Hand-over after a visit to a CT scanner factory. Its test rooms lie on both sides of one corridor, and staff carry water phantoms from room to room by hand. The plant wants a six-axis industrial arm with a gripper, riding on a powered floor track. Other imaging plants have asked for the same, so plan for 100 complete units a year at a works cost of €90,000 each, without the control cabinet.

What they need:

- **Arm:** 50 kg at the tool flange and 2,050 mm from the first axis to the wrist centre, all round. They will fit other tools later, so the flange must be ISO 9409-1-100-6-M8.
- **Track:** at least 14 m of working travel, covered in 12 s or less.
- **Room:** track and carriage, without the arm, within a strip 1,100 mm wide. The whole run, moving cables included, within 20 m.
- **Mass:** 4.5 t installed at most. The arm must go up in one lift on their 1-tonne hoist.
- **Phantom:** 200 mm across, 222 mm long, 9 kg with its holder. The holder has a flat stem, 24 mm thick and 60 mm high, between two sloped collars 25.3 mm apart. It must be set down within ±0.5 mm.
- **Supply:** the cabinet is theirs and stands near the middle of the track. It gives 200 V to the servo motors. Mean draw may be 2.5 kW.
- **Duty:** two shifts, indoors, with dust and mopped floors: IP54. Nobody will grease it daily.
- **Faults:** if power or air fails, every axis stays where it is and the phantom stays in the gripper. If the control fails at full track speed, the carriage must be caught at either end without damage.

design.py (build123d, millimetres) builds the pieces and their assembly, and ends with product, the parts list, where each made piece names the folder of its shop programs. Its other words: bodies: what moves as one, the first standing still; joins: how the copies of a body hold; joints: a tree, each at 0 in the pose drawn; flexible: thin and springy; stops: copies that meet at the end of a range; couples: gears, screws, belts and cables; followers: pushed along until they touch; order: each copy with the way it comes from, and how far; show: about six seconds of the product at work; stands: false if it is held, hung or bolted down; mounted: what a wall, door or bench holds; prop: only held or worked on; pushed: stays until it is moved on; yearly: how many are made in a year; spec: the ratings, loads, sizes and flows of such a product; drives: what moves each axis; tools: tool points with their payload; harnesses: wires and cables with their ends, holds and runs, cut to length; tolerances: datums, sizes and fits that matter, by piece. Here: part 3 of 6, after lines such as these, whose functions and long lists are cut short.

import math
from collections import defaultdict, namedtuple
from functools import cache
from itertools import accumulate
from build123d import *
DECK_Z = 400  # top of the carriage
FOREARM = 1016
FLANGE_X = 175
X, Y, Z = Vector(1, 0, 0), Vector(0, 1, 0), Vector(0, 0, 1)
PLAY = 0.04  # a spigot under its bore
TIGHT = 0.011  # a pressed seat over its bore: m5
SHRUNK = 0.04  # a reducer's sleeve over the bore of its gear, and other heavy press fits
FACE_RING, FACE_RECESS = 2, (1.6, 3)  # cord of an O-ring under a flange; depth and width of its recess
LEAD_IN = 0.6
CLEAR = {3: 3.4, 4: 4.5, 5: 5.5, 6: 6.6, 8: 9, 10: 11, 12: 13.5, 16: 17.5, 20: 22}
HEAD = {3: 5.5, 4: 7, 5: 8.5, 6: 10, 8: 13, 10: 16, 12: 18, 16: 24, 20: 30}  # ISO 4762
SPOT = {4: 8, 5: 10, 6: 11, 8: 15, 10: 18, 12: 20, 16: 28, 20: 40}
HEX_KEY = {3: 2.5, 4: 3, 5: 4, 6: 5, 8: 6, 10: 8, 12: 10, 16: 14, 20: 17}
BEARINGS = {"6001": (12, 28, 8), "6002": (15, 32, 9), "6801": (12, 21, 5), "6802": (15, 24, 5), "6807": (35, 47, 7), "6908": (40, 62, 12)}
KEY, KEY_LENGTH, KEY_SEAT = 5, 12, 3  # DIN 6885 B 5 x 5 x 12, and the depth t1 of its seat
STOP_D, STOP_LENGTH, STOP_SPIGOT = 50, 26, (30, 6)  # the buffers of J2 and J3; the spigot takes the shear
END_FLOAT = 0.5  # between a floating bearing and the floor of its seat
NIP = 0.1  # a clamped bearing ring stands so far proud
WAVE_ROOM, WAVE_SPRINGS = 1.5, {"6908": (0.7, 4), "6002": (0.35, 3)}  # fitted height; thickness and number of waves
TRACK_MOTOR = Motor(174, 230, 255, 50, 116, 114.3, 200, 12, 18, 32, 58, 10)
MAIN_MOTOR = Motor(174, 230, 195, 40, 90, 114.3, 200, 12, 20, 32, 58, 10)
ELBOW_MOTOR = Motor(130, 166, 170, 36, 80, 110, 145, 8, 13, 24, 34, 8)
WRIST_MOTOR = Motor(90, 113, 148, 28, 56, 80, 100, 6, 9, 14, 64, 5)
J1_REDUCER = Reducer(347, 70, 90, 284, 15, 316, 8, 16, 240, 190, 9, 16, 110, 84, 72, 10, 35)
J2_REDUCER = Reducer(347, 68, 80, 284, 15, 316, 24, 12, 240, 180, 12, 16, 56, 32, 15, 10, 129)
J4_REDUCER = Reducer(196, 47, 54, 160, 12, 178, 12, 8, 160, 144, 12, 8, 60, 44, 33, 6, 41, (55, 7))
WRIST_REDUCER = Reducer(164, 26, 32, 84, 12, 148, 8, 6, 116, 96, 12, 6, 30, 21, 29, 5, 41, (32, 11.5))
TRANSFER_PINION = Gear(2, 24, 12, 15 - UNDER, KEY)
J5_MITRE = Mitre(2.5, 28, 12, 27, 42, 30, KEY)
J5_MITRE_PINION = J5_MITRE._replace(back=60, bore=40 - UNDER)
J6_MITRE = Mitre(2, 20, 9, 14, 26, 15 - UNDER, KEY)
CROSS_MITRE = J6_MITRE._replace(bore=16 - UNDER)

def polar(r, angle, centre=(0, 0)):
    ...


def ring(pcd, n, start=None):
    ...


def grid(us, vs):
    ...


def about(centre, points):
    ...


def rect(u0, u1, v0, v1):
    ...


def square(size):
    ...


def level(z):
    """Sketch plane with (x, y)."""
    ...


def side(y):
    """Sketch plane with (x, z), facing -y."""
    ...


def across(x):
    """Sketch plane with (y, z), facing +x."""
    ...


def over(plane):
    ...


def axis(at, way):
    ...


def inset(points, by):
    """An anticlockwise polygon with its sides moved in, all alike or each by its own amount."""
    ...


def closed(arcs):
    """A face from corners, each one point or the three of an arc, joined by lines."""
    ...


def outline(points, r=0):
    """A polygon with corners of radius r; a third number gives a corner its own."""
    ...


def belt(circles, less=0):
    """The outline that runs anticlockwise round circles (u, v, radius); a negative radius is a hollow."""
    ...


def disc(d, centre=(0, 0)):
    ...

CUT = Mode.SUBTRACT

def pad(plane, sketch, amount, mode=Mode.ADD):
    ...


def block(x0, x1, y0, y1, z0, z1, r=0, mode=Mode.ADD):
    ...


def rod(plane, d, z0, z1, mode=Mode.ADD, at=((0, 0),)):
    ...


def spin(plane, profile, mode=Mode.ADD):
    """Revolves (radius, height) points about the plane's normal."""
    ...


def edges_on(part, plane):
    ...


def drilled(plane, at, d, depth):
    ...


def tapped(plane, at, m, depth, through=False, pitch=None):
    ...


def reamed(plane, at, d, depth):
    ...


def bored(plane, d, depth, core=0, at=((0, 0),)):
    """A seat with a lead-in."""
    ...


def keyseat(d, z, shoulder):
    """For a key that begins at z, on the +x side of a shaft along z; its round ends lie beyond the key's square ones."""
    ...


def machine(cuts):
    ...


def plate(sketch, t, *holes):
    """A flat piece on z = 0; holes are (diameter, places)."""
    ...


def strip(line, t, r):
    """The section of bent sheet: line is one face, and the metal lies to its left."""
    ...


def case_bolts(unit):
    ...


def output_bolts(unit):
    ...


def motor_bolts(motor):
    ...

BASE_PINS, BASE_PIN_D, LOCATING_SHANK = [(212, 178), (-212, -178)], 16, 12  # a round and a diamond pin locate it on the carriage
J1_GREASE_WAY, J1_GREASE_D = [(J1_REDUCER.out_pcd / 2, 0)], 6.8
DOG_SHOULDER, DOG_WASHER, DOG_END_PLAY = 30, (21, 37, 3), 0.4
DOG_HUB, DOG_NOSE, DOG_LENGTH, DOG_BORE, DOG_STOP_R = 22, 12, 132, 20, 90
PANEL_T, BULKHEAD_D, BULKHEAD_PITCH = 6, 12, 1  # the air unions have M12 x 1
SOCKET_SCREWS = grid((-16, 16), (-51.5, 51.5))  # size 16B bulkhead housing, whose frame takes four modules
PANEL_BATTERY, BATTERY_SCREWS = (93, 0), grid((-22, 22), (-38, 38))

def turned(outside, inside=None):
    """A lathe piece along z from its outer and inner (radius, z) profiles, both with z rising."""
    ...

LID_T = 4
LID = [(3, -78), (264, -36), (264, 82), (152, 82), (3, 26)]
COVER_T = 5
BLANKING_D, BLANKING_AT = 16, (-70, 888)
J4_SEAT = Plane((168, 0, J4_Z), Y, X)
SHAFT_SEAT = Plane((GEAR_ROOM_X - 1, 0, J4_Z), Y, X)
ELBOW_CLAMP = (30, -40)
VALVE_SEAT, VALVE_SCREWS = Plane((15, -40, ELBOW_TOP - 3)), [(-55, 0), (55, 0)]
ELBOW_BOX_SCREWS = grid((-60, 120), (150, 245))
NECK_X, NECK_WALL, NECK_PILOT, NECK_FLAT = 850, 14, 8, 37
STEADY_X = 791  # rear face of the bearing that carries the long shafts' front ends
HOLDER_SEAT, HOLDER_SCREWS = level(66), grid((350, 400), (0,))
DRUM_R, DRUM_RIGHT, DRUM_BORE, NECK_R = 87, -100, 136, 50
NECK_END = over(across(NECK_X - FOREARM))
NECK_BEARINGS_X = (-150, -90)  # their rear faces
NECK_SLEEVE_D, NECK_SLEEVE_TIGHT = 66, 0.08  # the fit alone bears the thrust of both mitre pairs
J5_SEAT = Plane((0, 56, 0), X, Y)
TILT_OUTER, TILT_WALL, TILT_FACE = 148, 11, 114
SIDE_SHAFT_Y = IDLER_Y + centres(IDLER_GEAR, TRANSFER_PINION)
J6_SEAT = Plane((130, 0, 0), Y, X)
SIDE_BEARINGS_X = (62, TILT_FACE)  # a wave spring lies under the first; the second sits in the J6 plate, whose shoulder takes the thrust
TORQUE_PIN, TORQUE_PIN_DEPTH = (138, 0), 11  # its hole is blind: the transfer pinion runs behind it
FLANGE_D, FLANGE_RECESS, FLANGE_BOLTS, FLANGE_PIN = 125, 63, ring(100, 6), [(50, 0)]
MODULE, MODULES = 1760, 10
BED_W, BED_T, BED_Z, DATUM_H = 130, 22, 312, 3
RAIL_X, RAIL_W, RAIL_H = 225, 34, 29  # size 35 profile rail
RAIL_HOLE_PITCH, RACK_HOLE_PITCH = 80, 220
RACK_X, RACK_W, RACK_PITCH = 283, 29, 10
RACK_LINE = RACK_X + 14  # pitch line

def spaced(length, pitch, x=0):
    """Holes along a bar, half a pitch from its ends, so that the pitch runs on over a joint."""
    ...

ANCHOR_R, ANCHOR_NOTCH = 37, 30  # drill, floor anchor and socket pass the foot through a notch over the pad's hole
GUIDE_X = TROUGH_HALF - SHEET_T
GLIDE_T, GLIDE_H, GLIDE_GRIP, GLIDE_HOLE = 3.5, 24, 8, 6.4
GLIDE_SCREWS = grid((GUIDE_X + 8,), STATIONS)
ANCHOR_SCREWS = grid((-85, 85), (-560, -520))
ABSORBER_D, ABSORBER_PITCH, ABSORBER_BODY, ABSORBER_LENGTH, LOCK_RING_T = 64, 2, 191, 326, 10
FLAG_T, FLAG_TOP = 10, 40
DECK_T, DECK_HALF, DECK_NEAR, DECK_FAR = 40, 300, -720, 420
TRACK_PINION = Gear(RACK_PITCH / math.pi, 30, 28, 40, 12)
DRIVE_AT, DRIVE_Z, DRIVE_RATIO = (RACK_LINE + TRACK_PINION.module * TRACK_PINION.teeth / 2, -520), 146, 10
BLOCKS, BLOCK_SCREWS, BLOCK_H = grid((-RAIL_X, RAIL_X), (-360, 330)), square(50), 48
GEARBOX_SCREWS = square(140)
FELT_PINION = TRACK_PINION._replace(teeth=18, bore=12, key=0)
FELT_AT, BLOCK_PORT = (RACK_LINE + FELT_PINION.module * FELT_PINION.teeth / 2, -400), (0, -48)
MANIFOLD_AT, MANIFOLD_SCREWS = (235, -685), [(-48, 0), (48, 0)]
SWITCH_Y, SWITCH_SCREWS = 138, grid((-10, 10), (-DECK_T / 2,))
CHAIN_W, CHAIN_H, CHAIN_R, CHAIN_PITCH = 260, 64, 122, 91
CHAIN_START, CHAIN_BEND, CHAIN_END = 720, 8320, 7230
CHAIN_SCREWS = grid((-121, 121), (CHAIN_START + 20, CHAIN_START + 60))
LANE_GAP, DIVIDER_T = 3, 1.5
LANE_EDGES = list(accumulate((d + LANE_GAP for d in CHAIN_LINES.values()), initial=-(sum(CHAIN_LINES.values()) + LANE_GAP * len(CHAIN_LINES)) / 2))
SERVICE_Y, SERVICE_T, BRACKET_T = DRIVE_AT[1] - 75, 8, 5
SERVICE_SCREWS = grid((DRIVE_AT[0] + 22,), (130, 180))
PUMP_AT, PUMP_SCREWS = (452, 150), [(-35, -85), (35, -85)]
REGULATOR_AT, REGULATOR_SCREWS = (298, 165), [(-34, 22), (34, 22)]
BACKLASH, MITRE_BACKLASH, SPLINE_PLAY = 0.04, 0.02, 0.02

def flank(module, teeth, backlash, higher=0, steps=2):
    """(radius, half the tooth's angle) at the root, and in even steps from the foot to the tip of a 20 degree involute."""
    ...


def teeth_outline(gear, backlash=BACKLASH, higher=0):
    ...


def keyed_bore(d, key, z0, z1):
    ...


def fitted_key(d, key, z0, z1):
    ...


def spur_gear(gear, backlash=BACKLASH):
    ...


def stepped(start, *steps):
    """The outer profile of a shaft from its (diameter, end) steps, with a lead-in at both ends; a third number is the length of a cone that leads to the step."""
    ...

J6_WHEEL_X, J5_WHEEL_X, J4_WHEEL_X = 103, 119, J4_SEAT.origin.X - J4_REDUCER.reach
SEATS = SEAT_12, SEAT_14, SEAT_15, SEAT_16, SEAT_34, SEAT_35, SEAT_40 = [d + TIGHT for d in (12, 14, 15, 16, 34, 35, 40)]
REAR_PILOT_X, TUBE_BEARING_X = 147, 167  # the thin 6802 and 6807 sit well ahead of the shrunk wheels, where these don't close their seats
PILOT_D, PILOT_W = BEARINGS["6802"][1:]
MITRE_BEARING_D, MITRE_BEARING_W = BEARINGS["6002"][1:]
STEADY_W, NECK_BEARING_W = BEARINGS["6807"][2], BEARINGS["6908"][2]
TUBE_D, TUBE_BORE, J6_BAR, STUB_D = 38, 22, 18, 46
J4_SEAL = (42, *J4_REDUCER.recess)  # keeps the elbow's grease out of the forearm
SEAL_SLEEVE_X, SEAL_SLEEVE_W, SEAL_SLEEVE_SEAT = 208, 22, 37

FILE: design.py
SEAL_SLEEVE = ([(J4_SEAL[0] / 2, 0), (J4_SEAL[0] / 2, SEAL_SLEEVE_W - 6), (J4_SEAL[0] / 2 - 1.5, SEAL_SLEEVE_W)], [(SEAL_SLEEVE_SEAT / 2, 0), (SEAL_SLEEVE_SEAT / 2, SEAL_SLEEVE_W)])
Spline = namedtuple("Spline", "module teeth length relief relief_d muff_d muff_bore muff_length")  # the hob runs out in the relief
J5_SPLINE, J6_SPLINE, SPLINE_GAP = Spline(1, 32, 19, 14, 29, 42, 30, 40), Spline(0.7, 18, 16, 10, 10.5, 20, 11.5, 34), 2
TUBE_END = STEADY_X + STEADY_W + J5_SPLINE.relief + J5_SPLINE.length
J5_STUB_END, J6_STUB_END = TUBE_END + SPLINE_GAP - FOREARM, -138
J6_SHAFT_END = FOREARM + J6_STUB_END - SPLINE_GAP
STUB_BEARINGS_X = (J6_STUB_END + J6_SPLINE.length + J6_SPLINE.relief, -J6_MITRE.back - 2 - MITRE_BEARING_W)


def spline_d(s):
    return s.module * (s.teeth + 2)


def rear_spline(s, end):
    return (spline_d(s), end + s.length), (s.relief_d, end + s.length + s.relief)


def front_spline(s, end):
    return (s.relief_d, end - s.length), (spline_d(s), end)


def bores(start, *steps):
    """The inner profile of a tube from its (diameter, end) steps."""
    return [(d / 2, z) for (d, end), begin in zip(steps, [start] + [z for _, z in steps]) for z in (begin, end)]


J5_SHAFT = (stepped(J5_WHEEL_X, (SEAT_34, TUBE_BEARING_X + END_FLOAT), (SEAT_35, TUBE_BEARING_X + STEADY_W), (SEAL_SLEEVE_SEAT - PLAY, SEAL_SLEEVE_X + SEAL_SLEEVE_W),
                    (TUBE_D, STEADY_X), (SEAT_35, STEADY_X + STEADY_W), *front_spline(J5_SPLINE, TUBE_END)),
            [*bores(J5_WHEEL_X, (PILOT_D + 0.4, REAR_PILOT_X - 1)), *bores(REAR_PILOT_X, (PILOT_D, REAR_PILOT_X + PILOT_W), (TUBE_BORE, TUBE_END - PILOT_W), (PILOT_D, TUBE_END))])
J6_SHAFT = (stepped(SHAFT_SEAT.origin.X - BEARINGS["6801"][2], (SEAT_12, SHAFT_SEAT.origin.X), (SEAT_14, REAR_PILOT_X + END_FLOAT), (SEAT_15, REAR_PILOT_X + PILOT_W), (17, REAR_PILOT_X + PILOT_W + 3),
                    (J6_BAR, TUBE_END - PILOT_W - 3), (17, TUBE_END - PILOT_W), (SEAT_15, TUBE_END + 1),
                    (spline_d(J6_SPLINE), J6_SHAFT_END - J6_SPLINE.length - J6_SPLINE.relief), *front_spline(J6_SPLINE, J6_SHAFT_END)), None)
J5_STUB = (stepped(J5_STUB_END, *rear_spline(J5_SPLINE, J5_STUB_END), (SEAT_40, NECK_BEARINGS_X[0] + NECK_BEARING_W), (STUB_D, NECK_BEARINGS_X[1]), (SEAT_40, -J5_MITRE.front)),
           bores(J5_STUB_END, (PILOT_D, STUB_BEARINGS_X[0] + PILOT_W), (TUBE_BORE, STUB_BEARINGS_X[1] - 1), (28, STUB_BEARINGS_X[1]), (MITRE_BEARING_D, -J5_MITRE.front)))
J6_STUB = (stepped(J6_STUB_END, *rear_spline(J6_SPLINE, J6_STUB_END), (SEAT_15, STUB_BEARINGS_X[0] + PILOT_W), (17, STUB_BEARINGS_X[1]), (SEAT_15, -J6_MITRE.front)), None)
CROSS_BEARINGS_Y = (DRUM_RIGHT + 5 + NIP - MITRE_BEARING_W, J5_SEAT.origin.Y + WRIST_REDUCER.length - WRIST_REDUCER.recess[1] + END_FLOAT)
CROSS_RELIEF = 15.8  # the inner mitre gear slips freely over all that lies before its own seat
CROSS_SHAFT = (stepped(CROSS_BEARINGS_Y[0] + 2 * NIP, (SEAT_15, CROSS_BEARINGS_Y[0] + MITRE_BEARING_W), (20, -CROSS_MITRE.back), (SEAT_16, -CROSS_MITRE.front),
                       (CROSS_RELIEF, CROSS_BEARINGS_Y[1] - 1, 2), (SEAT_15, SIDE_SHAFT_Y - J6_MITRE.front, 1)), None)
CROSS_END_CUTS = [tapped(over(level(CROSS_SHAFT[0][0][1])), [(0, 0)], 6, 13)]
TRANSFER_PINION_X = TILT_FACE - 2 - TRANSFER_PINION.width
SIDE_SHAFT = (stepped(J6_MITRE.front, (SEAT_15, SIDE_BEARINGS_X[0] + MITRE_BEARING_W), (J6_BAR, TRANSFER_PINION_X), (SEAT_15, SIDE_BEARINGS_X[1] + MITRE_BEARING_W)), None)
SPACER_LENGTH = -J5_MITRE_PINION.back - NECK_BEARINGS_X[1] - NECK_BEARING_W  # faced to set the J5 mitres' backlash
SPACER = (stepped(0, (STUB_D, SPACER_LENGTH)), bores(0, (40.2, SPACER_LENGTH)))
# The sleeve is pressed home on a step in the wrist body, and a wave spring holds the stubs' bearings against it. Its end centres the wrist in the forearm, clear of the floor.
NECK_SLEEVE = (stepped(NECK_END.origin.X - NECK_PILOT, (BEARINGS["6908"][1] - PLAY, NECK_END.origin.X + END_FLOAT), (NECK_SLEEVE_D + NECK_SLEEVE_TIGHT, NECK_BEARINGS_X[0])),
               bores(NECK_END.origin.X - NECK_PILOT, (55, NECK_BEARINGS_X[0])))
# Each shaft's keys: the seat's diameter, and where the key begins.
KEYS = {"J5 shaft": [(34, J5_WHEEL_X + 1)], "J6 shaft": [(14, J6_WHEEL_X + 1)], "J5 stub": [(40, 4 - J5_MITRE_PINION.back)], "J6 stub": [(15, -J6_MITRE.back)],
        "Cross shaft": [(16, -CROSS_MITRE.back), (15, SIDE_SHAFT_Y - J6_MITRE.back)], "Side shaft": [(15, J6_MITRE.front), (15, TRANSFER_PINION_X)]}


def keyseats(shaft):
    return [keyseat(d, z, 3) for d, z in KEYS[shaft]]


def hobbed(s, start):
    pad(level(start), disc(spline_d(s) + 1) - teeth_outline(s, 0, 0.1), s.length, CUT)


def make_j5_shaft():
    with BuildPart() as p:
        turned(*J5_SHAFT)
        machine(keyseats("J5 shaft"))
        hobbed(J5_SPLINE, TUBE_END - J5_SPLINE.length)
    return p.part


def make_j6_shaft():
    with BuildPart() as p:
        turned(*J6_SHAFT)
        machine(keyseats("J6 shaft"))
        hobbed(J6_SPLINE, J6_SHAFT_END - J6_SPLINE.length)
    return p.part


def make_j5_stub():
    with BuildPart() as p:
        turned(*J5_STUB)
        machine(keyseats("J5 stub"))
        hobbed(J5_SPLINE, J5_STUB_END)
    return p.part


def make_j6_stub():
    with BuildPart() as p:
        turned(*J6_STUB)
        machine(keyseats("J6 stub"))
        hobbed(J6_SPLINE, J6_STUB_END)
    return p.part


def muff_profile(s):
    r = s.muff_bore / 2
    return stepped(0, (s.muff_d, s.muff_length)), [(r + 2 * s.module, 0), (r, 2 * s.module), (r, s.muff_length - 2 * s.module), (r + 2 * s.module, s.muff_length)]


def muff_section(s):
    """The broach's outline: a sliding fit on the spline's flanks."""
    half = flank(s.module, s.teeth, -SPLINE_PLAY, 0.15 * s.module, 4)
    return [polar(r, 360 * k / s.teeth + way * h) for k in range(s.teeth) for way in (-1, 1) for r, h in half[::-way]]


def make_j5_muff():
    with BuildPart() as p:
        turned(*muff_profile(J5_SPLINE))
        pad(Plane.XY, outline(muff_section(J5_SPLINE)), J5_SPLINE.muff_length, CUT)
    return p.part


def make_j6_muff():
    with BuildPart() as p:
        turned(*muff_profile(J6_SPLINE))
        pad(Plane.XY, outline(muff_section(J6_SPLINE)), J6_SPLINE.muff_length, CUT)
    return p.part


def make_neck_sleeve():
    with BuildPart() as p:
        turned(*NECK_SLEEVE)
    return p.part


def make_seal_sleeve():
    with BuildPart() as p:
        turned(*SEAL_SLEEVE)
    return p.part


def make_cross_shaft():
    with BuildPart() as p:
        turned(*CROSS_SHAFT)
        machine(keyseats("Cross shaft") + CROSS_END_CUTS)
    return p.part


def make_side_shaft():
    with BuildPart() as p:
        turned(*SIDE_SHAFT)
        machine(keyseats("Side shaft"))
    return p.part


def make_mitre_spacer():
    with BuildPart() as p:
        turned(*SPACER)
    return p.part


# ================================================================ valve box; x and y are the elbow's x and z
BOX = (-86, 176, 124, 312)
BOX_DEPTH, BOX_T, BOX_R, BOX_LID_DEPTH, BOX_GAP = 112, 1.5, 1.5, 20, 0.3
BOX_LID = tuple(v + way * (BOX_T + gap) for v, way, gap in zip(BOX, (-1, 1, -1, 1), (0, 0, BOX_GAP, BOX_GAP)))
BOX_LID_SCREWS = grid((160, 276), (BOX_DEPTH - 10,))
CONDUIT_PORT, VALVE_PORT, FEED_PORT = (-52, 56), (140, 40), (140, 56)  # (x, height over the floor)
PORT_D = 25
BOARD_AT, BOARD_SIZE, BOARD_T, BOARD_HOLES, STANDOFF = (20, 185), (90, 56), 1.6, grid((-40, 40), (-23, 23)), 8
DATA_PAIR = ["RS485A", "RS485B"]  # triggers the code reader and brings its codes to the controller
BOARD_NETS = {"J1": ["+24V", "GND", "RI1", "RI2", *DATA_PAIR, "RO1", "RO2"], "J2": ["RO1", "GND", "RO2", "GND"], "J3": ["+24VT", "GND", "RI1", "RI2", *DATA_PAIR]}
CLINCH_HOLE = 4.2


def tray(size, depth):
    """A sheet with four flanges bent up, and open corners."""
    x0, x1, y0, y1 = size
    corner = BOX_T + BOX_R + BOX_GAP
    pad(side(y1 - corner), strip([(x0, depth), (x0, 0), (x1, 0), (x1, depth)], BOX_T, BOX_R), y1 - y0 - 2 * corner)
    pad(across(x0 + corner), strip([(y0, depth), (y0, 0), (y1, 0), (y1, depth)], BOX_T, BOX_R), x1 - x0 - 2 * corner)


def make_valve_box():
    with BuildPart() as p:
        tray(BOX, BOX_DEPTH - BOX_R)
        rod(Plane.XY, CLEAR[6], 0, BOX_T, CUT, ELBOW_BOX_SCREWS)
        rod(Plane.XY, CLINCH_HOLE, 0, BOX_T, CUT, about(BOARD_AT, BOARD_HOLES))
        rod(side(BOX[3]), PORT_D + 0.5, 0, BOX_T, CUT, [CONDUIT_PORT, VALVE_PORT])
        rod(side(BOX[2]), PORT_D + 0.5, -BOX_T, 0, CUT, [FEED_PORT])
        rod(Plane.YZ, CLINCH_HOLE, BOX[0], BOX[1], CUT, BOX_LID_SCREWS)
    return p.part


def make_valve_box_lid():
    with BuildPart() as p:
        tray(BOX_LID, BOX_LID_DEPTH)
        rod(Plane.YZ, 3.8, BOX_LID[0], BOX_LID[1], CUT, [(y, BOX_DEPTH + BOX_T - z) for y, z in BOX_LID_SCREWS])
    return p.part


def make_tool_board():
    with BuildPart() as p:  # fuses the tool's 24 V, quenches the valve's coils and shows the signals
        plate(outline(rect(-BOARD_SIZE[0] / 2, BOARD_SIZE[0] / 2, -BOARD_SIZE[1] / 2, BOARD_SIZE[1] / 2)), BOARD_T, (3.2, BOARD_HOLES))
    return p.part


# ================================================================ gripper; z runs down from the flange, x to the phantom
UNION_H, ADAPTER_T, ADAPTER_END = 36, 20, 102
ADAPTER = [(-150, -45), (-70, -66), (60, -66), (ADAPTER_END, -48), (ADAPTER_END, 48), (60, 66), (-70, 66), (-150, 45)]
READER_SCREWS, LAMP_SCREWS = grid((-92,), (-36, 36)), grid((-128,), (-30, 30))
GRIPPER_SCREWS = grid((-25, 25), (ADAPTER_T / 2,))
ADAPTER_CUTS = [drilled(level(ADAPTER_T), FLANGE_BOLTS, CLEAR[8], ADAPTER_T), reamed(level(ADAPTER_T), FLANGE_PIN, 8, ADAPTER_T),
                bored(level(ADAPTER_T), FLANGE_RECESS, ADAPTER_T + 0.5, 58), tapped(level(ADAPTER_T), READER_SCREWS + LAMP_SCREWS, 6, ADAPTER_T, True)]
ADAPTER_END_CUTS = [tapped(across(ADAPTER_END), GRIPPER_SCREWS, 8, 20)]


def make_gripper_adapter():
    with BuildPart() as p:
        plate(outline(ADAPTER, 8), ADAPTER_T)
        machine(ADAPTER_CUTS + ADAPTER_END_CUTS)
    return p.part


GRIPPER_X, GRIPPER_Z, JAW_STROKE = ADAPTER_END + 24, 64, 12
JAW_SPARE = 3  # stroke left when the fingers meet the stem, so that the piston's force goes into the work
STEM, STEM_H, STEM_Z = 24, 60, 148
FINGER_W, NOTCH = 25, STEM_H / 2 + 0.15
# The notch has square ledges, so that neither the load's weight nor its roll wedges the jaws open.
FINGER = [(2, 74), (24, 74), (24, 184), (14, 197), (2, 197), *about((0, STEM_Z), [(y, way * (NOTCH + z)) for way in (1, -1) for y, z in ((2, 2), (5.5, 0), (STEM / 2, 0))[::way]])]
FINGER_SCREWS = [(0, 82), (0, 96)]
FINGER_CUTS = [tapped(across(FINGER[1][0]), [(z, FINGER_W / 2) for _, z in FINGER_SCREWS], 6, 13)]


def make_finger():
    with BuildPart() as p:  # its notch takes the holder's flat stem
        plate(outline(FINGER), FINGER_W)
        machine(FINGER_CUTS)
    return p.part


# ================================================================ bought parts
def hexagon(flats):
    return outline(ring(flats / math.cos(math.radians(30)), 6, 0))


def make_cap_screw(m, length):
    with BuildPart() as p:
        spin(Plane.XY, [(0, -length), (m / 2, -length), (m / 2, 0), (HEAD[m] / 2, 0), (HEAD[m] / 2, 0.9 * m), (HEAD[m] / 2 - 0.09 * m, m), (0, m)])
        pad(level(m), hexagon(HEX_KEY[m]), -0.55 * m, CUT)
    return p.part


def make_button_screw(m, length):
    with BuildPart() as p:
        spin(Plane.XY, [(0, -length), (m / 2, -length), (m / 2, 0), (0.875 * m, 0), (0.875 * m, 0.08 * m), (0.79 * m, 0.22 * m), (0.36 * m, 0.55 * m), (0, 0.55 * m)])
        pad(level(0.55 * m), hexagon(0.55 * m), -0.35 * m, CUT)
    return p.part


LOCK_WASHER_T = 0.7


def make_earth_lock_washer():
    with BuildPart() as p:
        plate(disc(11), LOCK_WASHER_T, (6.4, [(0, 0)]))
    return p.part


END_WASHER_T = 4


def make_shaft_end_washer():
    with BuildPart() as p:
        plate(disc(48), END_WASHER_T, (CLEAR[8], [(0, 0)]))
    return p.part


WIDE_WASHER = (6.4, 18, 1.6)


def make_washer(bore, d, t):
    with BuildPart() as p:
        plate(disc(d), t, (bore, [(0, 0)]))
    return p.part


COLLAR_D = {14: 17.5, 15: 17.5, 16: 19, 34: 38}


def make_collar(bore, length):
    with BuildPart() as p:  # leads a gear's thrust to a shoulder; at a mitre gear its length is picked to set the backlash
        plate(disc(COLLAR_D[bore]), length, (bore + 0.1, [(0, 0)]))
    return p.part


def make_wave_spring(size):
    r, (t, waves) = BEARINGS[size][1] / 2, WAVE_SPRINGS[size]
    rise = (WAVE_ROOM - t) / 2 + NIP
    rims = [Edge.make_spline([(*polar(radius, a), (WAVE_ROOM - t) / 2 + rise * math.cos(math.radians(waves * a))) for a in range(0, 360, 15)], periodic=True) for radius in (r - 3.3, r - 0.3)]
    with BuildPart() as p:
        add(Solid.extrude(Face.make_surface_from_curves(*rims), Z * t))
    return p.part


def make_locating_pin(diamond=False):
    r, shank = (BASE_PIN_D - PLAY / 2) / 2, (LOCATING_SHANK + 2 * TIGHT) / 2
    with BuildPart() as p:
        turned([(shank - LEAD_IN, -14), (shank, LEAD_IN - 14), (shank, 0), (r, 0), (r, 8), (r - 2.5, 18)])
        if diamond:
            pad(Plane.XY, disc(3 * r) - outline([(-5, 0), (0, -1.5 * r), (5, 0), (0, 1.5 * r)], 1), 18, CUT)
    return p.part


def make_clinch_nut(m, hole, d, height):
    with BuildPart() as p:
        turned(bores(-0.9, (hole, 0), (d, height)), bores(-0.9, (m, height)))
    return p.part


def make_nut(m, flats, height):
    with BuildPart() as p:
        plate(hexagon(flats), height, (m, [(0, 0)]))
    return p.part


def make_dog_pivot():
    with BuildPart() as p:
        turned(stepped(-22, (16, 0), (DOG_BORE - PLAY, DOG_SHOULDER), (30, DOG_SHOULDER + 14)))
        pad(level(DOG_SHOULDER + 14), hexagon(10), -8, CUT)
    return p.part


def make_lid_seal():
    a, b = (Vector(p) for p in LID[:2])
    with BuildPart() as p:  # stuck to the lid's edge; the hood's leaning flange squeezes it by a quarter or more
        pad(Plane(a, Z.cross(b - a), b - a).offset(8), outline([(-5.9, 0), (0, 0), (0, LID_T), (-4.2, LID_T)]), (b - a).length - 14)
    return p.part


def make_blanking_plug():
    with BuildPart() as p:
        turned(stepped(-COVER_T - 1, (BLANKING_D + 0.3, 0), (BLANKING_D + 6, 2)))
    return p.part


def make_dowel(d, length):
    with BuildPart() as p:
        turned(stepped(0, (d, length)))
    return p.part


def make_sealing_plug():
    with BuildPart() as p:
        plate(disc(6), 6)
    return p.part


def make_standoff():
    with BuildPart() as p:
        plate(disc(CLINCH_HOLE), STANDOFF, (3, [(0, 0)]))
    return p.part


def make_key():
    with BuildPart() as p:  # tight in its P9 seat
        block(0, KEY, -KEY / 2, KEY / 2, 0, KEY_LENGTH)
    return p.part


def make_bearing(size, inner):
    bore, outside, width = BEARINGS[size]
    r = bore / 2 + 0.16 * (outside - bore) + (0 if inner else 0.02)
    race = [(r, 0), (r, 0.25 * width), (r - 0.1 * width, width / 2), (r, 0.75 * width), (r, width)]
    with BuildPart() as p:
        if inner:
            turned(race, [(bore / 2, 0), (bore / 2, width)])
        else:
            turned([(outside / 2, 0), (outside / 2, width)], race)
    return p.part


def make_oil_seal(size):
    bore, outside, width = size
    lip, rim, wall = bore / 2, outside / 2, min(2, (outside - bore) / 8)
    with BuildPart() as p:  # as it sits; free, its lip is smaller and its rim larger
        spin(Plane.XY, [(lip + wall / 2, 0), (rim, 0), (rim, width), (rim - wall, width), (rim - wall, wall), (lip + 1.5 * wall, wall), (lip + 1.25 * wall, width - 1), (lip, width - 1), (lip, width - 2.5)])
    return p.part


END_CAP_W = 7

def make_end_cap():
    d = WRIST_REDUCER.recess[0]
    with BuildPart() as p:  # shuts the J6 reducer's bore
        rod(Plane.XY, d + 0.2, 0, END_CAP_W)
        rod(Plane.XY, d - 4, 2, END_CAP_W, CUT)
    return p.part


def make_grease_plug():
    with BuildPart() as p:
        turned([(3.4, -8), (4, -7.4), (4, 0)])
        pad(Plane.XY, hexagon(4), -3, CUT)
    return p.part


def make_grease_nipple():
    with BuildPart() as p:
        spin(Plane.XY, [(0, -6), (4, -6), (4, 5), (2.4, 7), (2.4, 9), (3.3, 11), (2, 13), (0, 13)])
        pad(Plane.XY, hexagon(11), 5)
    return p.part


def rotor_profile(motor, gap=0):
    """Rear journal, brake disc, magnets and front journal; with a gap, their room."""
    r, magnets, rear, air = motor.shaft / 2 + 1.5 + gap, 0.25 * motor.side + 20 * gap, -motor.body, 20 * gap
    brake = rear + 0.14 * motor.body
    return [(0, rear + 3 - gap), (r, rear + 3 - gap), (r, brake - air), (magnets + 8, brake - air), (magnets + 8, brake + 6 + air), (r, brake + 6 + air),
            (r, 0.68 * rear - air), (magnets, 0.68 * rear - air), (magnets, 0.2 * rear + air), (r + 3, 0.2 * rear + air), (r + 3, -14 + gap), (r, -14 + gap), (r, -1 + gap)]


def motor_rings(motor):
    """Sections of what the frame holds round the rotor."""
    journal, bore, rear = motor.shaft / 2 + 1.53, 0.25 * motor.side + 0.6, -motor.body
    disc_z = rear + 0.14 * motor.body + 6.6
    return {"winding": rect(bore, 0.41 * motor.side, 0.69 * rear, 0.17 * rear), "brake": rect(journal + 3, bore + 8, disc_z, 0.72 * rear),
            "front bearing": rect(journal, 2 * journal, -13, -2), "rear bearing": rect(journal, 2 * journal, rear + 4, rear + 15)}


def make_motor_ring(motor, name):
    with BuildPart() as p:
        spin(Plane.XY, motor_rings(motor)[name])
    return p.part


def power_socket(motor):
    return {WRIST_MOTOR: 17, ELBOW_MOTOR: 23}.get(motor, 40)


def motor_sockets(motor):
    """Mouths of the power and the pulse coder socket."""
    if motor is WRIST_MOTOR:
        return axis((35, 17, -motor.body - 14), -Z), axis((0, 0, -motor.body - motor.cap - 10), -Z)
    return axis((motor.side / 2 + 14, 0, 28 - motor.body), X), axis((motor.cap_d / 2 + 10, 0, -motor.body - motor.cap / 2 + 2), X)


def make_motor_stator(motor):
    half, gap = motor.side / 2, 0.03
    cut = 2 * half - math.sqrt(2) * (motor.pcd - SPOT[motor.m]) / 2  # room for the flange's screws

    def eight(c):
        return outline([(u * a, v * b) for u, v in ((1, 1), (-1, 1), (-1, -1), (1, -1)) for a, b in ((half, half - c), (half - c, half))[::u * v]], 3)

    with BuildPart() as p:
        pad(Plane.XY, outline(square(motor.side)), -motor.flange)
        rod(Plane.XY, motor.corner, -motor.flange, 0, Mode.INTERSECT)
        pad(Plane.XY, eight(cut), -motor.body)
        turned(stepped(-1, (motor.spigot - PLAY, 5)))
        rod(Plane.XY, CLEAR[motor.m], -motor.flange, 0, CUT, motor_bolts(motor))
        rod(motor_sockets(motor)[0], power_socket(motor), -16, 0)
        spin(Plane.XY, rotor_profile(motor, gap) + [(motor.shaft / 2 + 4, -1 + gap), (motor.shaft / 2 + 4, 5), (0, 5)], CUT)
        for section in motor_rings(motor).values():
            spin(Plane.XY, section, CUT)
    return p.part


def make_motor_rotor(motor):
    r = (motor.shaft + TIGHT) / 2
    with BuildPart() as p:
        spin(Plane.XY, rotor_profile(motor) + [(r, -1), (r, motor.reach - LEAD_IN), (r - LEAD_IN, motor.reach), (0, motor.reach)])
        fitted_key(motor.shaft, motor.key, 16, motor.reach - 1)
        if motor is MAIN_MOTOR:
            rod(level(motor.reach), 8, -20, 0, CUT)
    return p.part


def make_pulse_coder(motor):
    r, top = motor.cap_d / 2, -motor.body - motor.cap
    with BuildPart() as p:
        spin(Plane.XY, [(0, top), (r - 3, top, 8), (r, -motor.body), (r - 4, -motor.body), (r - 6, top + 4), (0, top + 4)])
        rod(Plane.XY, 2 * r - 8, -motor.body - 8, -motor.body - 6)  # its board
        rod(motor_sockets(motor)[1], 12, -13, 0)
    return p.part


def carrier_profile(unit, gap=0):
    """The output carrier's outside: it is caught between the two angular-contact main bearings."""
    r, w, z0 = unit.out_d / 2 - PLAY / 2 + gap, 0.03 * unit.d, 1 if unit.spigot <= unit.out_d else 2 - unit.step
    return [(r, z0 - gap), (r, 0.2 * unit.case - w / 2), (r - w, 0.2 * unit.case + w / 2), (r - w, 0.7 * unit.case - w / 2), (r, 0.7 * unit.case + w / 2), (r, unit.length - LEAD_IN), (r - LEAD_IN, unit.length)]


def sleeve_profile(unit, gap=0):
    r, collar = (unit.sleeve + SHRUNK) / 2 + gap, 0.3 * unit.case
    return [(r, -unit.reach), (r, collar - gap), (r + 4, collar - gap), (r + 4, collar + 8 + gap), (r, collar + 8 + gap), (r, 0.75 * unit.case + 20 * gap)]


def main_bearing_section(unit):
    """The pair of angular-contact rings that carries the output."""
    race = carrier_profile(unit, 0.03)[1:5]
    return race + [(race[0][0] + 0.015 * unit.d, z) for z in (race[-1][1], race[0][1])]


def make_main_bearing(unit):
    with BuildPart() as p:
        spin(Plane.XY, main_bearing_section(unit))
    return p.part


O_RING, O_RING_GROOVE = 3, (2.4, 4)  # cord; depth and width


def make_o_ring(unit):
    with BuildPart() as p:
        with Locations((0, 0, -unit.step / 2)):
            Torus((unit.spigot + O_RING) / 2 - O_RING_GROOVE[0], O_RING / 2)
    return p.part


def make_face_ring(d):
    with BuildPart() as p:
        Torus((d + FACE_RING) / 2, FACE_RING / 2)
    return p.part


def case_grip(unit):
    return unit.case - unit.m - 1


def make_reducer_case(unit):
    r, mouth = (unit.spigot - PLAY) / 2, min(unit.spigot / 2 - 12, unit.out_d / 2 - 20)
    with BuildPart() as p:
        spin(Plane.XY, [(mouth, -unit.step), (r - 1, -unit.step), (r, 1 - unit.step), (r, 0), (unit.d / 2, 0), (unit.d / 2, unit.case - 1.5), (unit.d / 2 - 1.5, unit.case), (mouth, unit.case)])
        room = carrier_profile(unit, 0.03)
        spin(Plane.XY, [(0, room[0][1]), *room, (0, unit.length)], CUT)
        spin(Plane.XY, main_bearing_section(unit), CUT)
        spin(level(-unit.step / 2), rect(unit.spigot / 2 - O_RING_GROOVE[0], r + 1, -O_RING_GROOVE[1] / 2, O_RING_GROOVE[1] / 2), CUT)
        if unit is J2_REDUCER:
            rod(Plane.XY, unit.m, 0, 26, CUT, case_bolts(unit))
        else:
            rod(Plane.XY, CLEAR[unit.m], 0, unit.case, CUT, case_bolts(unit))
            rod(Plane.XY, HEAD[unit.m] + 1, case_grip(unit), unit.case, CUT, case_bolts(unit))
    return p.part


def make_reducer_output(unit, pipe=None):
    outside, room = carrier_profile(unit), sleeve_profile(unit, 0.03)
    with BuildPart() as p:
        turned(outside)
        spin(Plane.XY, [(0, room[0][1]), *room, (0, room[-1][1])], CUT)
        if unit is not J2_REDUCER:
            rod(Plane.XY, pipe.d + 0.1 if pipe else unit.bore, 0, unit.length, CUT)
        rod(Plane.XY, unit.out_m, unit.length - 2 * unit.out_m, unit.length, CUT, output_bolts(unit))
        if unit.recess:
            rod(level(unit.length), unit.recess[0], -unit.recess[1], 0, CUT)
        if unit is J1_REDUCER:  # the grease passes the carrier at a crankshaft's bore
            rod(Plane.XY, 8, -unit.step, unit.length, CUT, J1_GREASE_WAY)
        if pipe:
            rod(Plane.XY, 5, unit.length - 10, unit.length, CUT, ring(pipe.pcd, 4))
    return p.part


def make_reducer_input(unit, gear_width=0):
    outside = sleeve_profile(unit)
    with BuildPart() as p:
        turned(outside)
        keyed_bore(unit.bore, 0 if gear_width else unit.key, -unit.reach, outside[-1][1])
        if gear_width:
            fitted_key(unit.sleeve, unit.key, 1 - unit.reach, gear_width - unit.reach)
        if unit is J4_REDUCER:  # the J5 tube's rear bearing passes a wider mouth and a cone to its seat
            r, z = BEARINGS["6807"][1] / 2, TUBE_BEARING_X - J4_SEAT.origin.X
            floor = z + STEADY_W + END_FLOAT
            spin(Plane.XY, [(0, -unit.reach), (r + 1.5, -unit.reach), (r + 0.5, 2 - unit.reach), (r + 0.5, z - 3), (r, z - 1), (r, floor), (0, floor)], CUT)
    return p.part


RAIL_SECTION = [(RAIL_W / 2 - less, z) for less, z in ((0, 0), (0, 8), (5, 13), (5, 17), (0, 22), (0, 26), (3, RAIL_H))]
RAIL_GRIP = 20


def mirrored(half):
    return half + [(-u, v) for u, v in half[::-1]]


def make_rail(length):
    with BuildPart() as p:
        pad(side(length / 2), outline(mirrored(RAIL_SECTION)), length)
        rod(Plane.XY, CLEAR[8], 0, RAIL_H, CUT, spaced(length, RAIL_HOLE_PITCH))
        rod(Plane.XY, 14, RAIL_GRIP, RAIL_H, CUT, spaced(length, RAIL_HOLE_PITCH))
    return p.part


def make_rail_block():
    with BuildPart() as p:
        block(-35, 35, -40, 40, 7.5, BLOCK_H)
        block(-34, 34, -56, 56, 8, BLOCK_H - 1)
        pad(side(60), outline(inset(mirrored(RAIL_SECTION), -0.03)), 120, CUT)
        rod(Plane.XY, 8, BLOCK_H - 12, BLOCK_H, CUT, BLOCK_SCREWS)
        rod(level(BLOCK_H), 13, -1, 0, at=[BLOCK_PORT])  # the sealing ring of its oil port
        rod(level(BLOCK_H), 4, -10, 0, CUT, [BLOCK_PORT])
    return p.part


def make_rack(length):
    m, line, lean = TRACK_PINION.module, RACK_LINE - RACK_X, math.tan(math.radians(20))
    tooth = [(line + h, way * (RACK_PITCH / 4 - h * lean)) for way, h in ((-1, -1.25 * m), (-1, m), (1, m), (1, -1.25 * m))]
    teeth = [(x, y + RACK_PITCH * (k + 0.5) - length / 2) for k in range(length // RACK_PITCH) for x, y in tooth]
    back, root = line + m - RACK_W, tooth[0][0]
    with BuildPart() as p:
        plate(outline([(back, -length / 2), (root, -length / 2), *teeth, (root, length / 2), (back, length / 2)]), RACK_W, (CLEAR[8], spaced(length, RACK_HOLE_PITCH)))
        rod(Plane.XY, 14, RAIL_GRIP, RACK_W, CUT, spaced(length, RACK_HOLE_PITCH))
    return p.part


def make_track_pinion():
    with BuildPart() as p:
        spur_gear(TRACK_PINION, 0.2)
    return p.part


def make_felt_pinion():
    with BuildPart() as p:  # oils the rack's teeth
        spur_gear(FELT_PINION, 0.2)
    return p.part


def make_felt_axle():
    top = PINION_Z + FELT_PINION.width + 0.2
    with BuildPart() as p:
        turned(stepped(PINION_Z - 3, (24, PINION_Z), (FELT_PINION.bore - PLAY, top), (20, -DECK_T), (10, 0)))
        rod(Plane.XY, 3, top - 15, 0, CUT)
        rod(Plane.YZ, 3, -7, 7, CUT, [(0, top - 12)])
    return p.part


def make_shock_absorber():
    with BuildPart() as p:
        turned(stepped(0, (ABSORBER_D, ABSORBER_BODY), (22, ABSORBER_LENGTH - 20), (48, ABSORBER_LENGTH)))
    return p.part


def make_lock_ring():
    with BuildPart() as p:
        plate(disc(76), LOCK_RING_T, (ABSORBER_D, [(0, 0)]), (6, ring(76, 4)))
    return p.part


SWITCH_T = 12


def make_limit_switch():
    with BuildPart() as p:  # looks down on the flags from 4 mm
        plate(outline(rect(-20, 20, BED_Z + FLAG_TOP + 4 - DECK_Z, -12), 2), SWITCH_T, (CLEAR[5], SWITCH_SCREWS))
    return p.part


def make_glide_bar():
    section = [(-25, 0), (16, 0), (16, GLIDE_H), (3, GLIDE_H), (0, GLIDE_H - 5), (0, GLIDE_T), (-25, GLIDE_T)]
    with BuildPart() as p:
        pad(side(MODULE / 2 - 2), outline(about((GUIDE_X, 0), section)), MODULE - 4)
        rod(Plane.XY, CLEAR[5], 0, GLIDE_H, CUT, GLIDE_SCREWS)
        rod(Plane.XY, SPOT[5], GLIDE_GRIP, GLIDE_H, CUT, GLIDE_SCREWS)
    return p.part


ANCHOR_T = 3


def make_chain_anchor():
    half = CHAIN_W / 2 - 18.1
    with BuildPart() as p:  # its cheeks take the last link
        pad(side(ANCHOR_SCREWS[1][1] + 20), strip([(-half, 56), (-half, 0), (half, 0), (half, 56)], ANCHOR_T, ANCHOR_T), 80)
        rod(Plane.XY, CLEAR[6], 0, ANCHOR_T, CUT, ANCHOR_SCREWS)
    return p.part


def make_levelling_foot():
    with BuildPart() as p:
        spin(Plane.XY, [(0, 0), (52, 0), (52, 18, 4), (24, 34), (16, 46), (10, 46), (10, 150), (0, 150)])
        pad(level(150), hexagon(14), 12)
        rod(Plane.XY, CLEAR[12], 0, 40, CUT, [(ANCHOR_R, 0)])  # for a floor anchor
        rod(Plane.XY, 24, 16, 46, CUT, [(ANCHOR_R, 0)])
    return p.part


# The right-angle gearbox stands on the carriage with its output along z; the motor comes from -x.
GEARBOX_IN, GEARBOX_HALF = Plane((-386, 0, DRIVE_Z), Y, X), 85
PINION_Z = BED_Z + 1.5 - DECK_Z


def gearbox_shafts(gap=0):
    r = (TRACK_PINION.bore + TIGHT) / 2
    return ([(r + gap, PINION_Z), (r + gap, PINION_Z + TRACK_PINION.width), (25 + gap, PINION_Z + TRACK_PINION.width), (25 + gap, 80 - gap), (55, 80 - gap), (55, 100 + gap), (25 + gap, 100 + gap), (25 + gap, 200 + gap)],
            [(28 + gap, 6), (28 + gap, 70 - gap), (36 + gap, 70 - gap), (36 + gap, 90 + gap), (15 + gap, 90 + gap), (15 + gap, -GEARBOX_IN.origin.X - 26 + 50 * gap)])


def make_gearbox_housing():
    output, feed = gearbox_shafts(0.03)
    with BuildPart() as p:
        plate(outline(square(2 * GEARBOX_HALF), 12), 15)
        rod(Plane.XY, 110 - PLAY, -10, 75)
        block(-58, 58, -75, 75, 72, 220, 16)
        rod(GEARBOX_IN, 104, 0, 340)
        spin(GEARBOX_IN, [(0, 0), (76, 0), (76, 120), (72, 124), (72, 200), (62, 216), (0, 216)])
        pad(GEARBOX_IN, outline(square(TRACK_MOTOR.side + 4), 20), 58)
        rod(GEARBOX_IN, TRACK_MOTOR.spigot, 0, 6, CUT)
        rod(GEARBOX_IN, 12, 0, 26, CUT, motor_bolts(TRACK_MOTOR))
        rod(Plane.XY, CLEAR[12], 0, 15, CUT, GEARBOX_SCREWS)
        rod(side(-75), 8, -16, 0, CUT, [(x - DRIVE_AT[0], z) for x, z in SERVICE_SCREWS])
        spin(Plane.XY, [(0, output[0][1]), *[(r + (r == 55), z) for r, z in output], (0, output[-1][1])], CUT)
        spin(GEARBOX_IN, [(0, feed[0][1]), *feed, (0, feed[-1][1])], CUT)
    return p.part


def make_gearbox_output():
    with BuildPart() as p:
        turned(gearbox_shafts()[0])
        fitted_key(TRACK_PINION.bore, TRACK_PINION.key, PINION_Z + 1, PINION_Z + TRACK_PINION.width)
        rod(level(PINION_Z), 8, 0, 20, CUT)
    return p.part


def make_gearbox_input():
    with BuildPart() as p:
        turned(gearbox_shafts()[1])
        keyed_bore(TRACK_MOTOR.shaft, TRACK_MOTOR.key, 0, TRACK_MOTOR.reach + 2)
    return p.part


def make_energy_chain():
    h, w = CHAIN_H / 2, CHAIN_W / 2

    def band(out, inner):
        a, b = CHAIN_R + out, CHAIN_R - inner
        return closed([((CHAIN_START, a),), [(CHAIN_BEND, a), (CHAIN_BEND + a, 0), (CHAIN_BEND, -a)], ((CHAIN_END, -a),), ((CHAIN_END, -b),),
                       [(CHAIN_BEND, -b), (CHAIN_BEND + b, 0), (CHAIN_BEND, b)], ((CHAIN_START, b),)])

    links = range(CHAIN_START + CHAIN_PITCH, CHAIN_BEND, CHAIN_PITCH)
    with BuildPart() as p:
        pad(across(-w), band(h, h), CHAIN_W)
        pad(across(18 - w), band(h - 6, h - 6), CHAIN_W - 36, CUT)
        block(18 - w, w - 18, CHAIN_END, CHAIN_BEND + 60, -CHAIN_R - h, -CHAIN_R, mode=CUT)
        dividers = outline(rect(CHAIN_START + CHAIN_PITCH, CHAIN_BEND, CHAIN_R - h + 6, CHAIN_R + h - 6))
        extrude([across(x - DIVIDER_T / 2) * dividers for x in LANE_EDGES[1:-1]], amount=DIVIDER_T, dir=X)
        extrude([across(-w) * outline(rect(y - 2, y + 2, CHAIN_R + h - 3, CHAIN_R + h)) for y in links], amount=CHAIN_W, dir=X, mode=CUT)
        rod(Plane.XY, 8, CHAIN_R + h - 16, CHAIN_R + h, CUT, CHAIN_SCREWS)
    return p.part


def make_buffer(d, length, m):
    with BuildPart() as p:
        spin(Plane.XY, [(CLEAR[m] / 2, 0), (d / 2, 0), (d / 2, length, 4), (HEAD[m] / 2 + 1, length), (HEAD[m] / 2 + 1, 10), (CLEAR[m] / 2, 10)])
    return p.part


def make_stop_buffer():
    d, depth = STOP_SPIGOT
    with BuildPart() as p:
        add(make_buffer(STOP_D, STOP_LENGTH, 16))
        turned(stepped(0.5 - depth, (d - PLAY, 1)), bores(0.5 - depth, (CLEAR[16], 1)))
    return p.part


# A cable clamp stands on z = 0 with its screw on the z axis, sunk in a tall pillar; the bundle runs along x.
Clamp = namedtuple("Clamp", "bore reach height grip")
SMALL_CLAMP = Clamp(20, 24, 32, 32)
LARGE_CLAMP = Clamp(23, 26, 60, 60)
SMALL_BASE_CLAMP, LARGE_BASE_CLAMP = (c._replace(height=105, grip=60) for c in (SMALL_CLAMP, LARGE_CLAMP))
DECK_CLAMP = Clamp(22, 22, 20, 20)
HOSE_CLIP = Clamp(10, 15, 12, 12)
OIL_CLIP = Clamp(4, 15, 48, 48)
TWIN_OIL_CLIP = Clamp(8, 15, 12, 12)
GUIDE_RING = Clamp(30, 26, 60, 60)  # the bundle turns freely in it


def pillar(height, grip):
    rod(Plane.XY, 20 if height > grip else 16, 0, height)
    rod(Plane.XY, CLEAR[6], 0, height, CUT)
    if height > grip:
        rod(Plane.XY, SPOT[6], grip, height, CUT)


def make_cable_clamp(c):
    with BuildPart() as p:
        block(-8, 8, 0, c.reach, c.height - 8, c.height)
        pillar(c.height, c.grip)
        rod(Plane.YZ, c.bore + 7, -8, 8, at=[(c.reach, c.height)])
        rod(Plane.YZ, c.bore, -8, 8, CUT, [(c.reach, c.height)])
    return p.part


EYE_HEIGHT, EYE_GRIP, EYE_AT = 130, 70, (14, -4)  # the eye keeps clear of the J3 motor's plug
EYE_REACH = math.dist(ELBOW_CLAMP, EYE_AT)


def make_cable_eye():
    with BuildPart() as p:
        pad(level(EYE_HEIGHT), belt([(0, 0, 11), (EYE_REACH, 0, LARGE_CLAMP.bore / 2 + 4)]), -14)
        pillar(EYE_HEIGHT, EYE_GRIP)
        rod(Plane.XY, LARGE_CLAMP.bore, 0, EYE_HEIGHT, CUT, [(EYE_REACH, 0)])
    return p.part


CONDUIT_D, CONDUIT_R = 27, 90
STRAP_X, STRAP_D = 690, 120.2
REST_W, REST_H, REST_FLOOR = 32, 20, 5


def make_conduit_rest():
    rear, front = HOLDER_SCREWS[0][0] - 16, HOLDER_SCREWS[1][0] + 30
    with BuildPart() as p:  # open, so that the conduit lifts off it and winds round the forearm with its whole length when J4 rolls
        pad(side(REST_W / 2), outline([(rear, 0), (front, 0), (front, REST_H / 2, 6), (rear, REST_H, 8)]), REST_W)
        fillet([e for way in (-1, 1) for e in edges_on(p, side(way * REST_W / 2)) if e.center().Z > 0.1], 4)
        rod(Plane.XY, CLEAR[6], 0, REST_FLOOR, CUT, HOLDER_SCREWS)
        rod(Plane.XY, SPOT[6], REST_FLOOR, REST_H, CUT, HOLDER_SCREWS)
    return p.part


def make_conduit_strap():
    with BuildPart() as p:
        rod(Plane.YZ, STRAP_D + 1.6, -6, 6)
        block(-6, 6, -10, 10, 0, CONDUIT_R)
        rod(Plane.YZ, CONDUIT_D + 8, -10, 10, at=[(0, CONDUIT_R)])
        rod(Plane.YZ, CONDUIT_D, -10, 10, CUT, [(0, CONDUIT_R)])
        rod(Plane.YZ, STRAP_D, -6, 6, CUT)
    return p.part


SOCKET_H, PLUG_H = 28, 96
# A plug's hood ends in a split frame with eight slit grommets, each of its cable's size or blind, which seal and grip the cables one by one.
GROMMETS, GROMMET_D = grid((10.5, -10.5), (-31.5, -10.5, 10.5, 31.5)), 19
SOCKET_OUTLINE = rect(-21.5, 21.5, -46.5, 46.5)


def make_base_socket():
    with BuildPart() as p:
        plate(outline(rect(-21.5, 21.5, -57, 57), 4), 4, (CLEAR[4], SOCKET_SCREWS))
        pad(Plane.XY, outline(SOCKET_OUTLINE, 5), SOCKET_H)
        block(-17, 17, -42, 42, -18, 0, 3)
        for way in (-1, 1):  # the lever's cheeks pull the plug down by its pins
            pad(across(21.5 * way), belt([(0, 14, 9), (0, SOCKET_H + 10, 8)]), 3 * way)
        pad(across(-25), belt([(0, SOCKET_H + 10, 3), (0, SOCKET_H + 20, 3)]), 50, CUT)
    return p.part


def make_base_plug():
    with BuildPart() as p:
        pad(Plane.XY, outline(SOCKET_OUTLINE, 5), PLUG_H - 20)
        pad(level(PLUG_H - 20), outline(inset(SOCKET_OUTLINE, -6), 5), 17)
        rod(level(PLUG_H), GROMMET_D, -3, 0, at=GROMMETS)
        rod(Plane.YZ, 6, -25, 25, at=[(0, 10)])
    return p.part


def make_battery_box():
    with BuildPart() as p:
        plate(outline(rect(-33, 33, -44, 44), 5), 4, (CLEAR[4], BATTERY_SCREWS))
        block(-30, 30, -30, 30, -50, 16, 7)
    return p.part


# (thread, bore, across flats, length outside, length inside)
AIR_UNION, PANEL_SOCKET = (BULKHEAD_D, 4, 16, 22, 20), (16, 0, 19, 16, 16)
CABLE_GLAND, CONDUIT_GLAND = (PORT_D, 19, 30, 25, 8), (PORT_D, 20, 36, 30, 8)


def make_bulkhead(m, bore, flats, out, inside, socket=0):
    """A threaded body that passes a wall: hose union, gland or panel socket."""
    with BuildPart() as p:
        rod(Plane.XY, m, -inside, 0)
        pad(Plane.XY, hexagon(flats), 5)
        spin(Plane.XY, [(0, 5), (flats / 2 - 1, 5), (flats / 2 - 1, out, 2), (0, out)])
        if bore:
            rod(Plane.XY, bore, -inside, out, CUT)
        if socket:
            rod(Plane.XY, socket, 5, out, CUT)
    return p.part


def make_gland_insert():
    with BuildPart() as p:
        spin(Plane.XY, rect(6.3, CABLE_GLAND[1] / 2, 13, 23))
    return p.part


VALVE_PORTS = {"P": (42, -10), "A": (12, -10), "B": (-14, -10), "coils": (-40, -10)}
VALVE_H = 56


def make_valve():
    with BuildPart() as p:
        plate(outline(rect(-63, 63, -24, 24), 4), 8, (CLEAR[5], VALVE_SCREWS))
        block(-49, 49, -22, 22, 8, VALVE_H - 12, 4)
        rod(Plane.XY, 12, VALVE_H - 12, VALVE_H, at=VALVE_PORTS.values())
    return p.part


def make_air_regulator():
    with BuildPart() as p:
        plate(outline(rect(-42, 42, 12, 32), 3), BRACKET_T, (CLEAR[6], REGULATOR_SCREWS))
        block(-26, 26, -22, 26, 0, 52, 6)
        rod(Plane.YZ, 20, -62, 30, at=[(0, 30)])
        rod(side(0), 36, 22, 52, at=[(0, 30)])
        rod(side(0), 14, -58, -26, at=[(0, 30)])
    return p.part


def make_pressure_gauge():
    with BuildPart() as p:
        spin(Plane((0, 91, 16)), [(0, 0), (33, 0), (33, 30), (30, 30), (30, 27), (0, 27)])
        rod(side(0), 14, -64, -58, at=[(0, 30)])
    return p.part


PUMP_PORTS = [(-16, 40), (-58, 72)]  # air in, oil out


def make_oil_pump():
    with BuildPart() as p:
        plate(outline(rect(-62, 48, -96, 0), 4), BRACKET_T, (CLEAR[6], PUMP_SCREWS))
        block(-62, 44, -72, 0, 0, 85, 4)
        block(-66, 62, -6, 6, 0, 100, 3)
        block(-66, 62, 122, 146, 0, 100, 6)
        rod(side(0), 10, -122, -6, at=grid((-60, 56), (6, 94)))
        rod(Plane.YZ, 12, -64, -62, at=PUMP_PORTS)
    return p.part


PUMP_VALVE_SOCKET = axis((-30, -45, 99), -X)


def make_pump_valve():
    with BuildPart() as p:  # lets air into the pump and vents it, once for each shot of oil
        block(-30, 40, -60, -30, 85, 113, 3)
    return p.part


def make_oil_tank():
    with BuildPart() as p:
        pad(side(122), outline(rect(-54, 50, 4, 96), 10), 116)
        pad(side(122), outline(rect(-51, 47, 7, 93), 7), 116, CUT)
    return p.part


OIL_OUTLETS = [(x, 0) for x in range(-35, 36, 14)]  # the last is the inlet


def make_oil_manifold():
    with BuildPart() as p:
        plate(outline(rect(-56, 56, -11, 11), 2), 20, (CLEAR[6], MANIFOLD_SCREWS))
        rod(Plane.XY, 10, 20, 44, at=OIL_OUTLETS)
    return p.part


def union_profile(gap=0):
    return [(62.5 + gap, 0), (62.5 + gap, 10 - gap), (67 + gap, 10 - gap), (67 + gap, 26 + gap), (62.5 + gap, 26 + gap), (62.5 + gap, UNION_H)]


def make_union_rotor():
    with BuildPart() as p:
        turned(union_profile())
        rod(Plane.XY, FLANGE_RECESS - PLAY, -5, UNION_H + 5)
        rod(Plane.XY, CLEAR[8], 0, UNION_H, CUT, FLANGE_BOLTS)
        rod(Plane.XY, 8 - PLAY, -7, UNION_H + 7, at=FLANGE_PIN)
    return p.part


UNION_PORT = Vector(160, 0, J6_SEAT.origin.X + 2 - FLANGE_X)


def make_union_stator():
    with BuildPart() as p:
        rod(Plane.XY, 160, 2, UNION_H - 2)
        block(74, 98, -14, 14, 2, UNION_H - 6)  # its torque arm sits on a dowel in the J6 plate, and brings out the leads
        block(85, 98, -14, 14, UNION_PORT.Z, 2)
        block(85, UNION_PORT.X + 10, -14, 14, UNION_PORT.Z, UNION_PORT.Z + 13, 3)
        rod(level(UNION_PORT.Z), 8, 0, 10, CUT, [TORQUE_PIN])
        spin(Plane.XY, [(0, 0), *union_profile(0.03), (0, UNION_H)], CUT)
    return p.part


JAW_PINION_D = 8
SPRING_CAP_D, SPRING_CAP_H = 42, 24  # houses the closing spring, under the sensor head


def make_gripper_pinion():
    with BuildPart() as p:
        rod(level(GRIPPER_Z), JAW_PINION_D, -16, -2)
    return p.part


def jaw_slide(gap=0):
    return outline(inset([(GRIPPER_X + u, GRIPPER_Z + v) for u, v in mirrored([(16, -10), (16, -5), (9, -5), (9, 1)])], -gap))


def make_gripper_body():
    with BuildPart() as p:
        block(ADAPTER_END, ADAPTER_END + 48, -56, 56, 6, GRIPPER_Z, 4)
        rod(level(6), SPRING_CAP_D, -SPRING_CAP_H, 0, at=[(GRIPPER_X, 0)])
        for y in (JAW_SPARE - 12 + 0.03, 38 + JAW_STROKE + 0.03):
            pad(side(y), jaw_slide(0.03), 26 + JAW_STROKE + JAW_SPARE + 0.06, CUT)
        block(GRIPPER_X - 10.5, GRIPPER_X + 10.5, -13, 13, GRIPPER_Z - 10.5, GRIPPER_Z - 4.5, mode=CUT)
        rod(level(GRIPPER_Z), JAW_PINION_D + 0.06, -16.03, -1.97, CUT, [(GRIPPER_X, 0)])
        rod(Plane.YZ, CLEAR[8], ADAPTER_END, ADAPTER_END + 48, CUT, about((0, UNION_H), GRIPPER_SCREWS))
        rod(Plane.YZ, 14, ADAPTER_END + 39, ADAPTER_END + 48, CUT, about((0, UNION_H), GRIPPER_SCREWS))
    return p.part
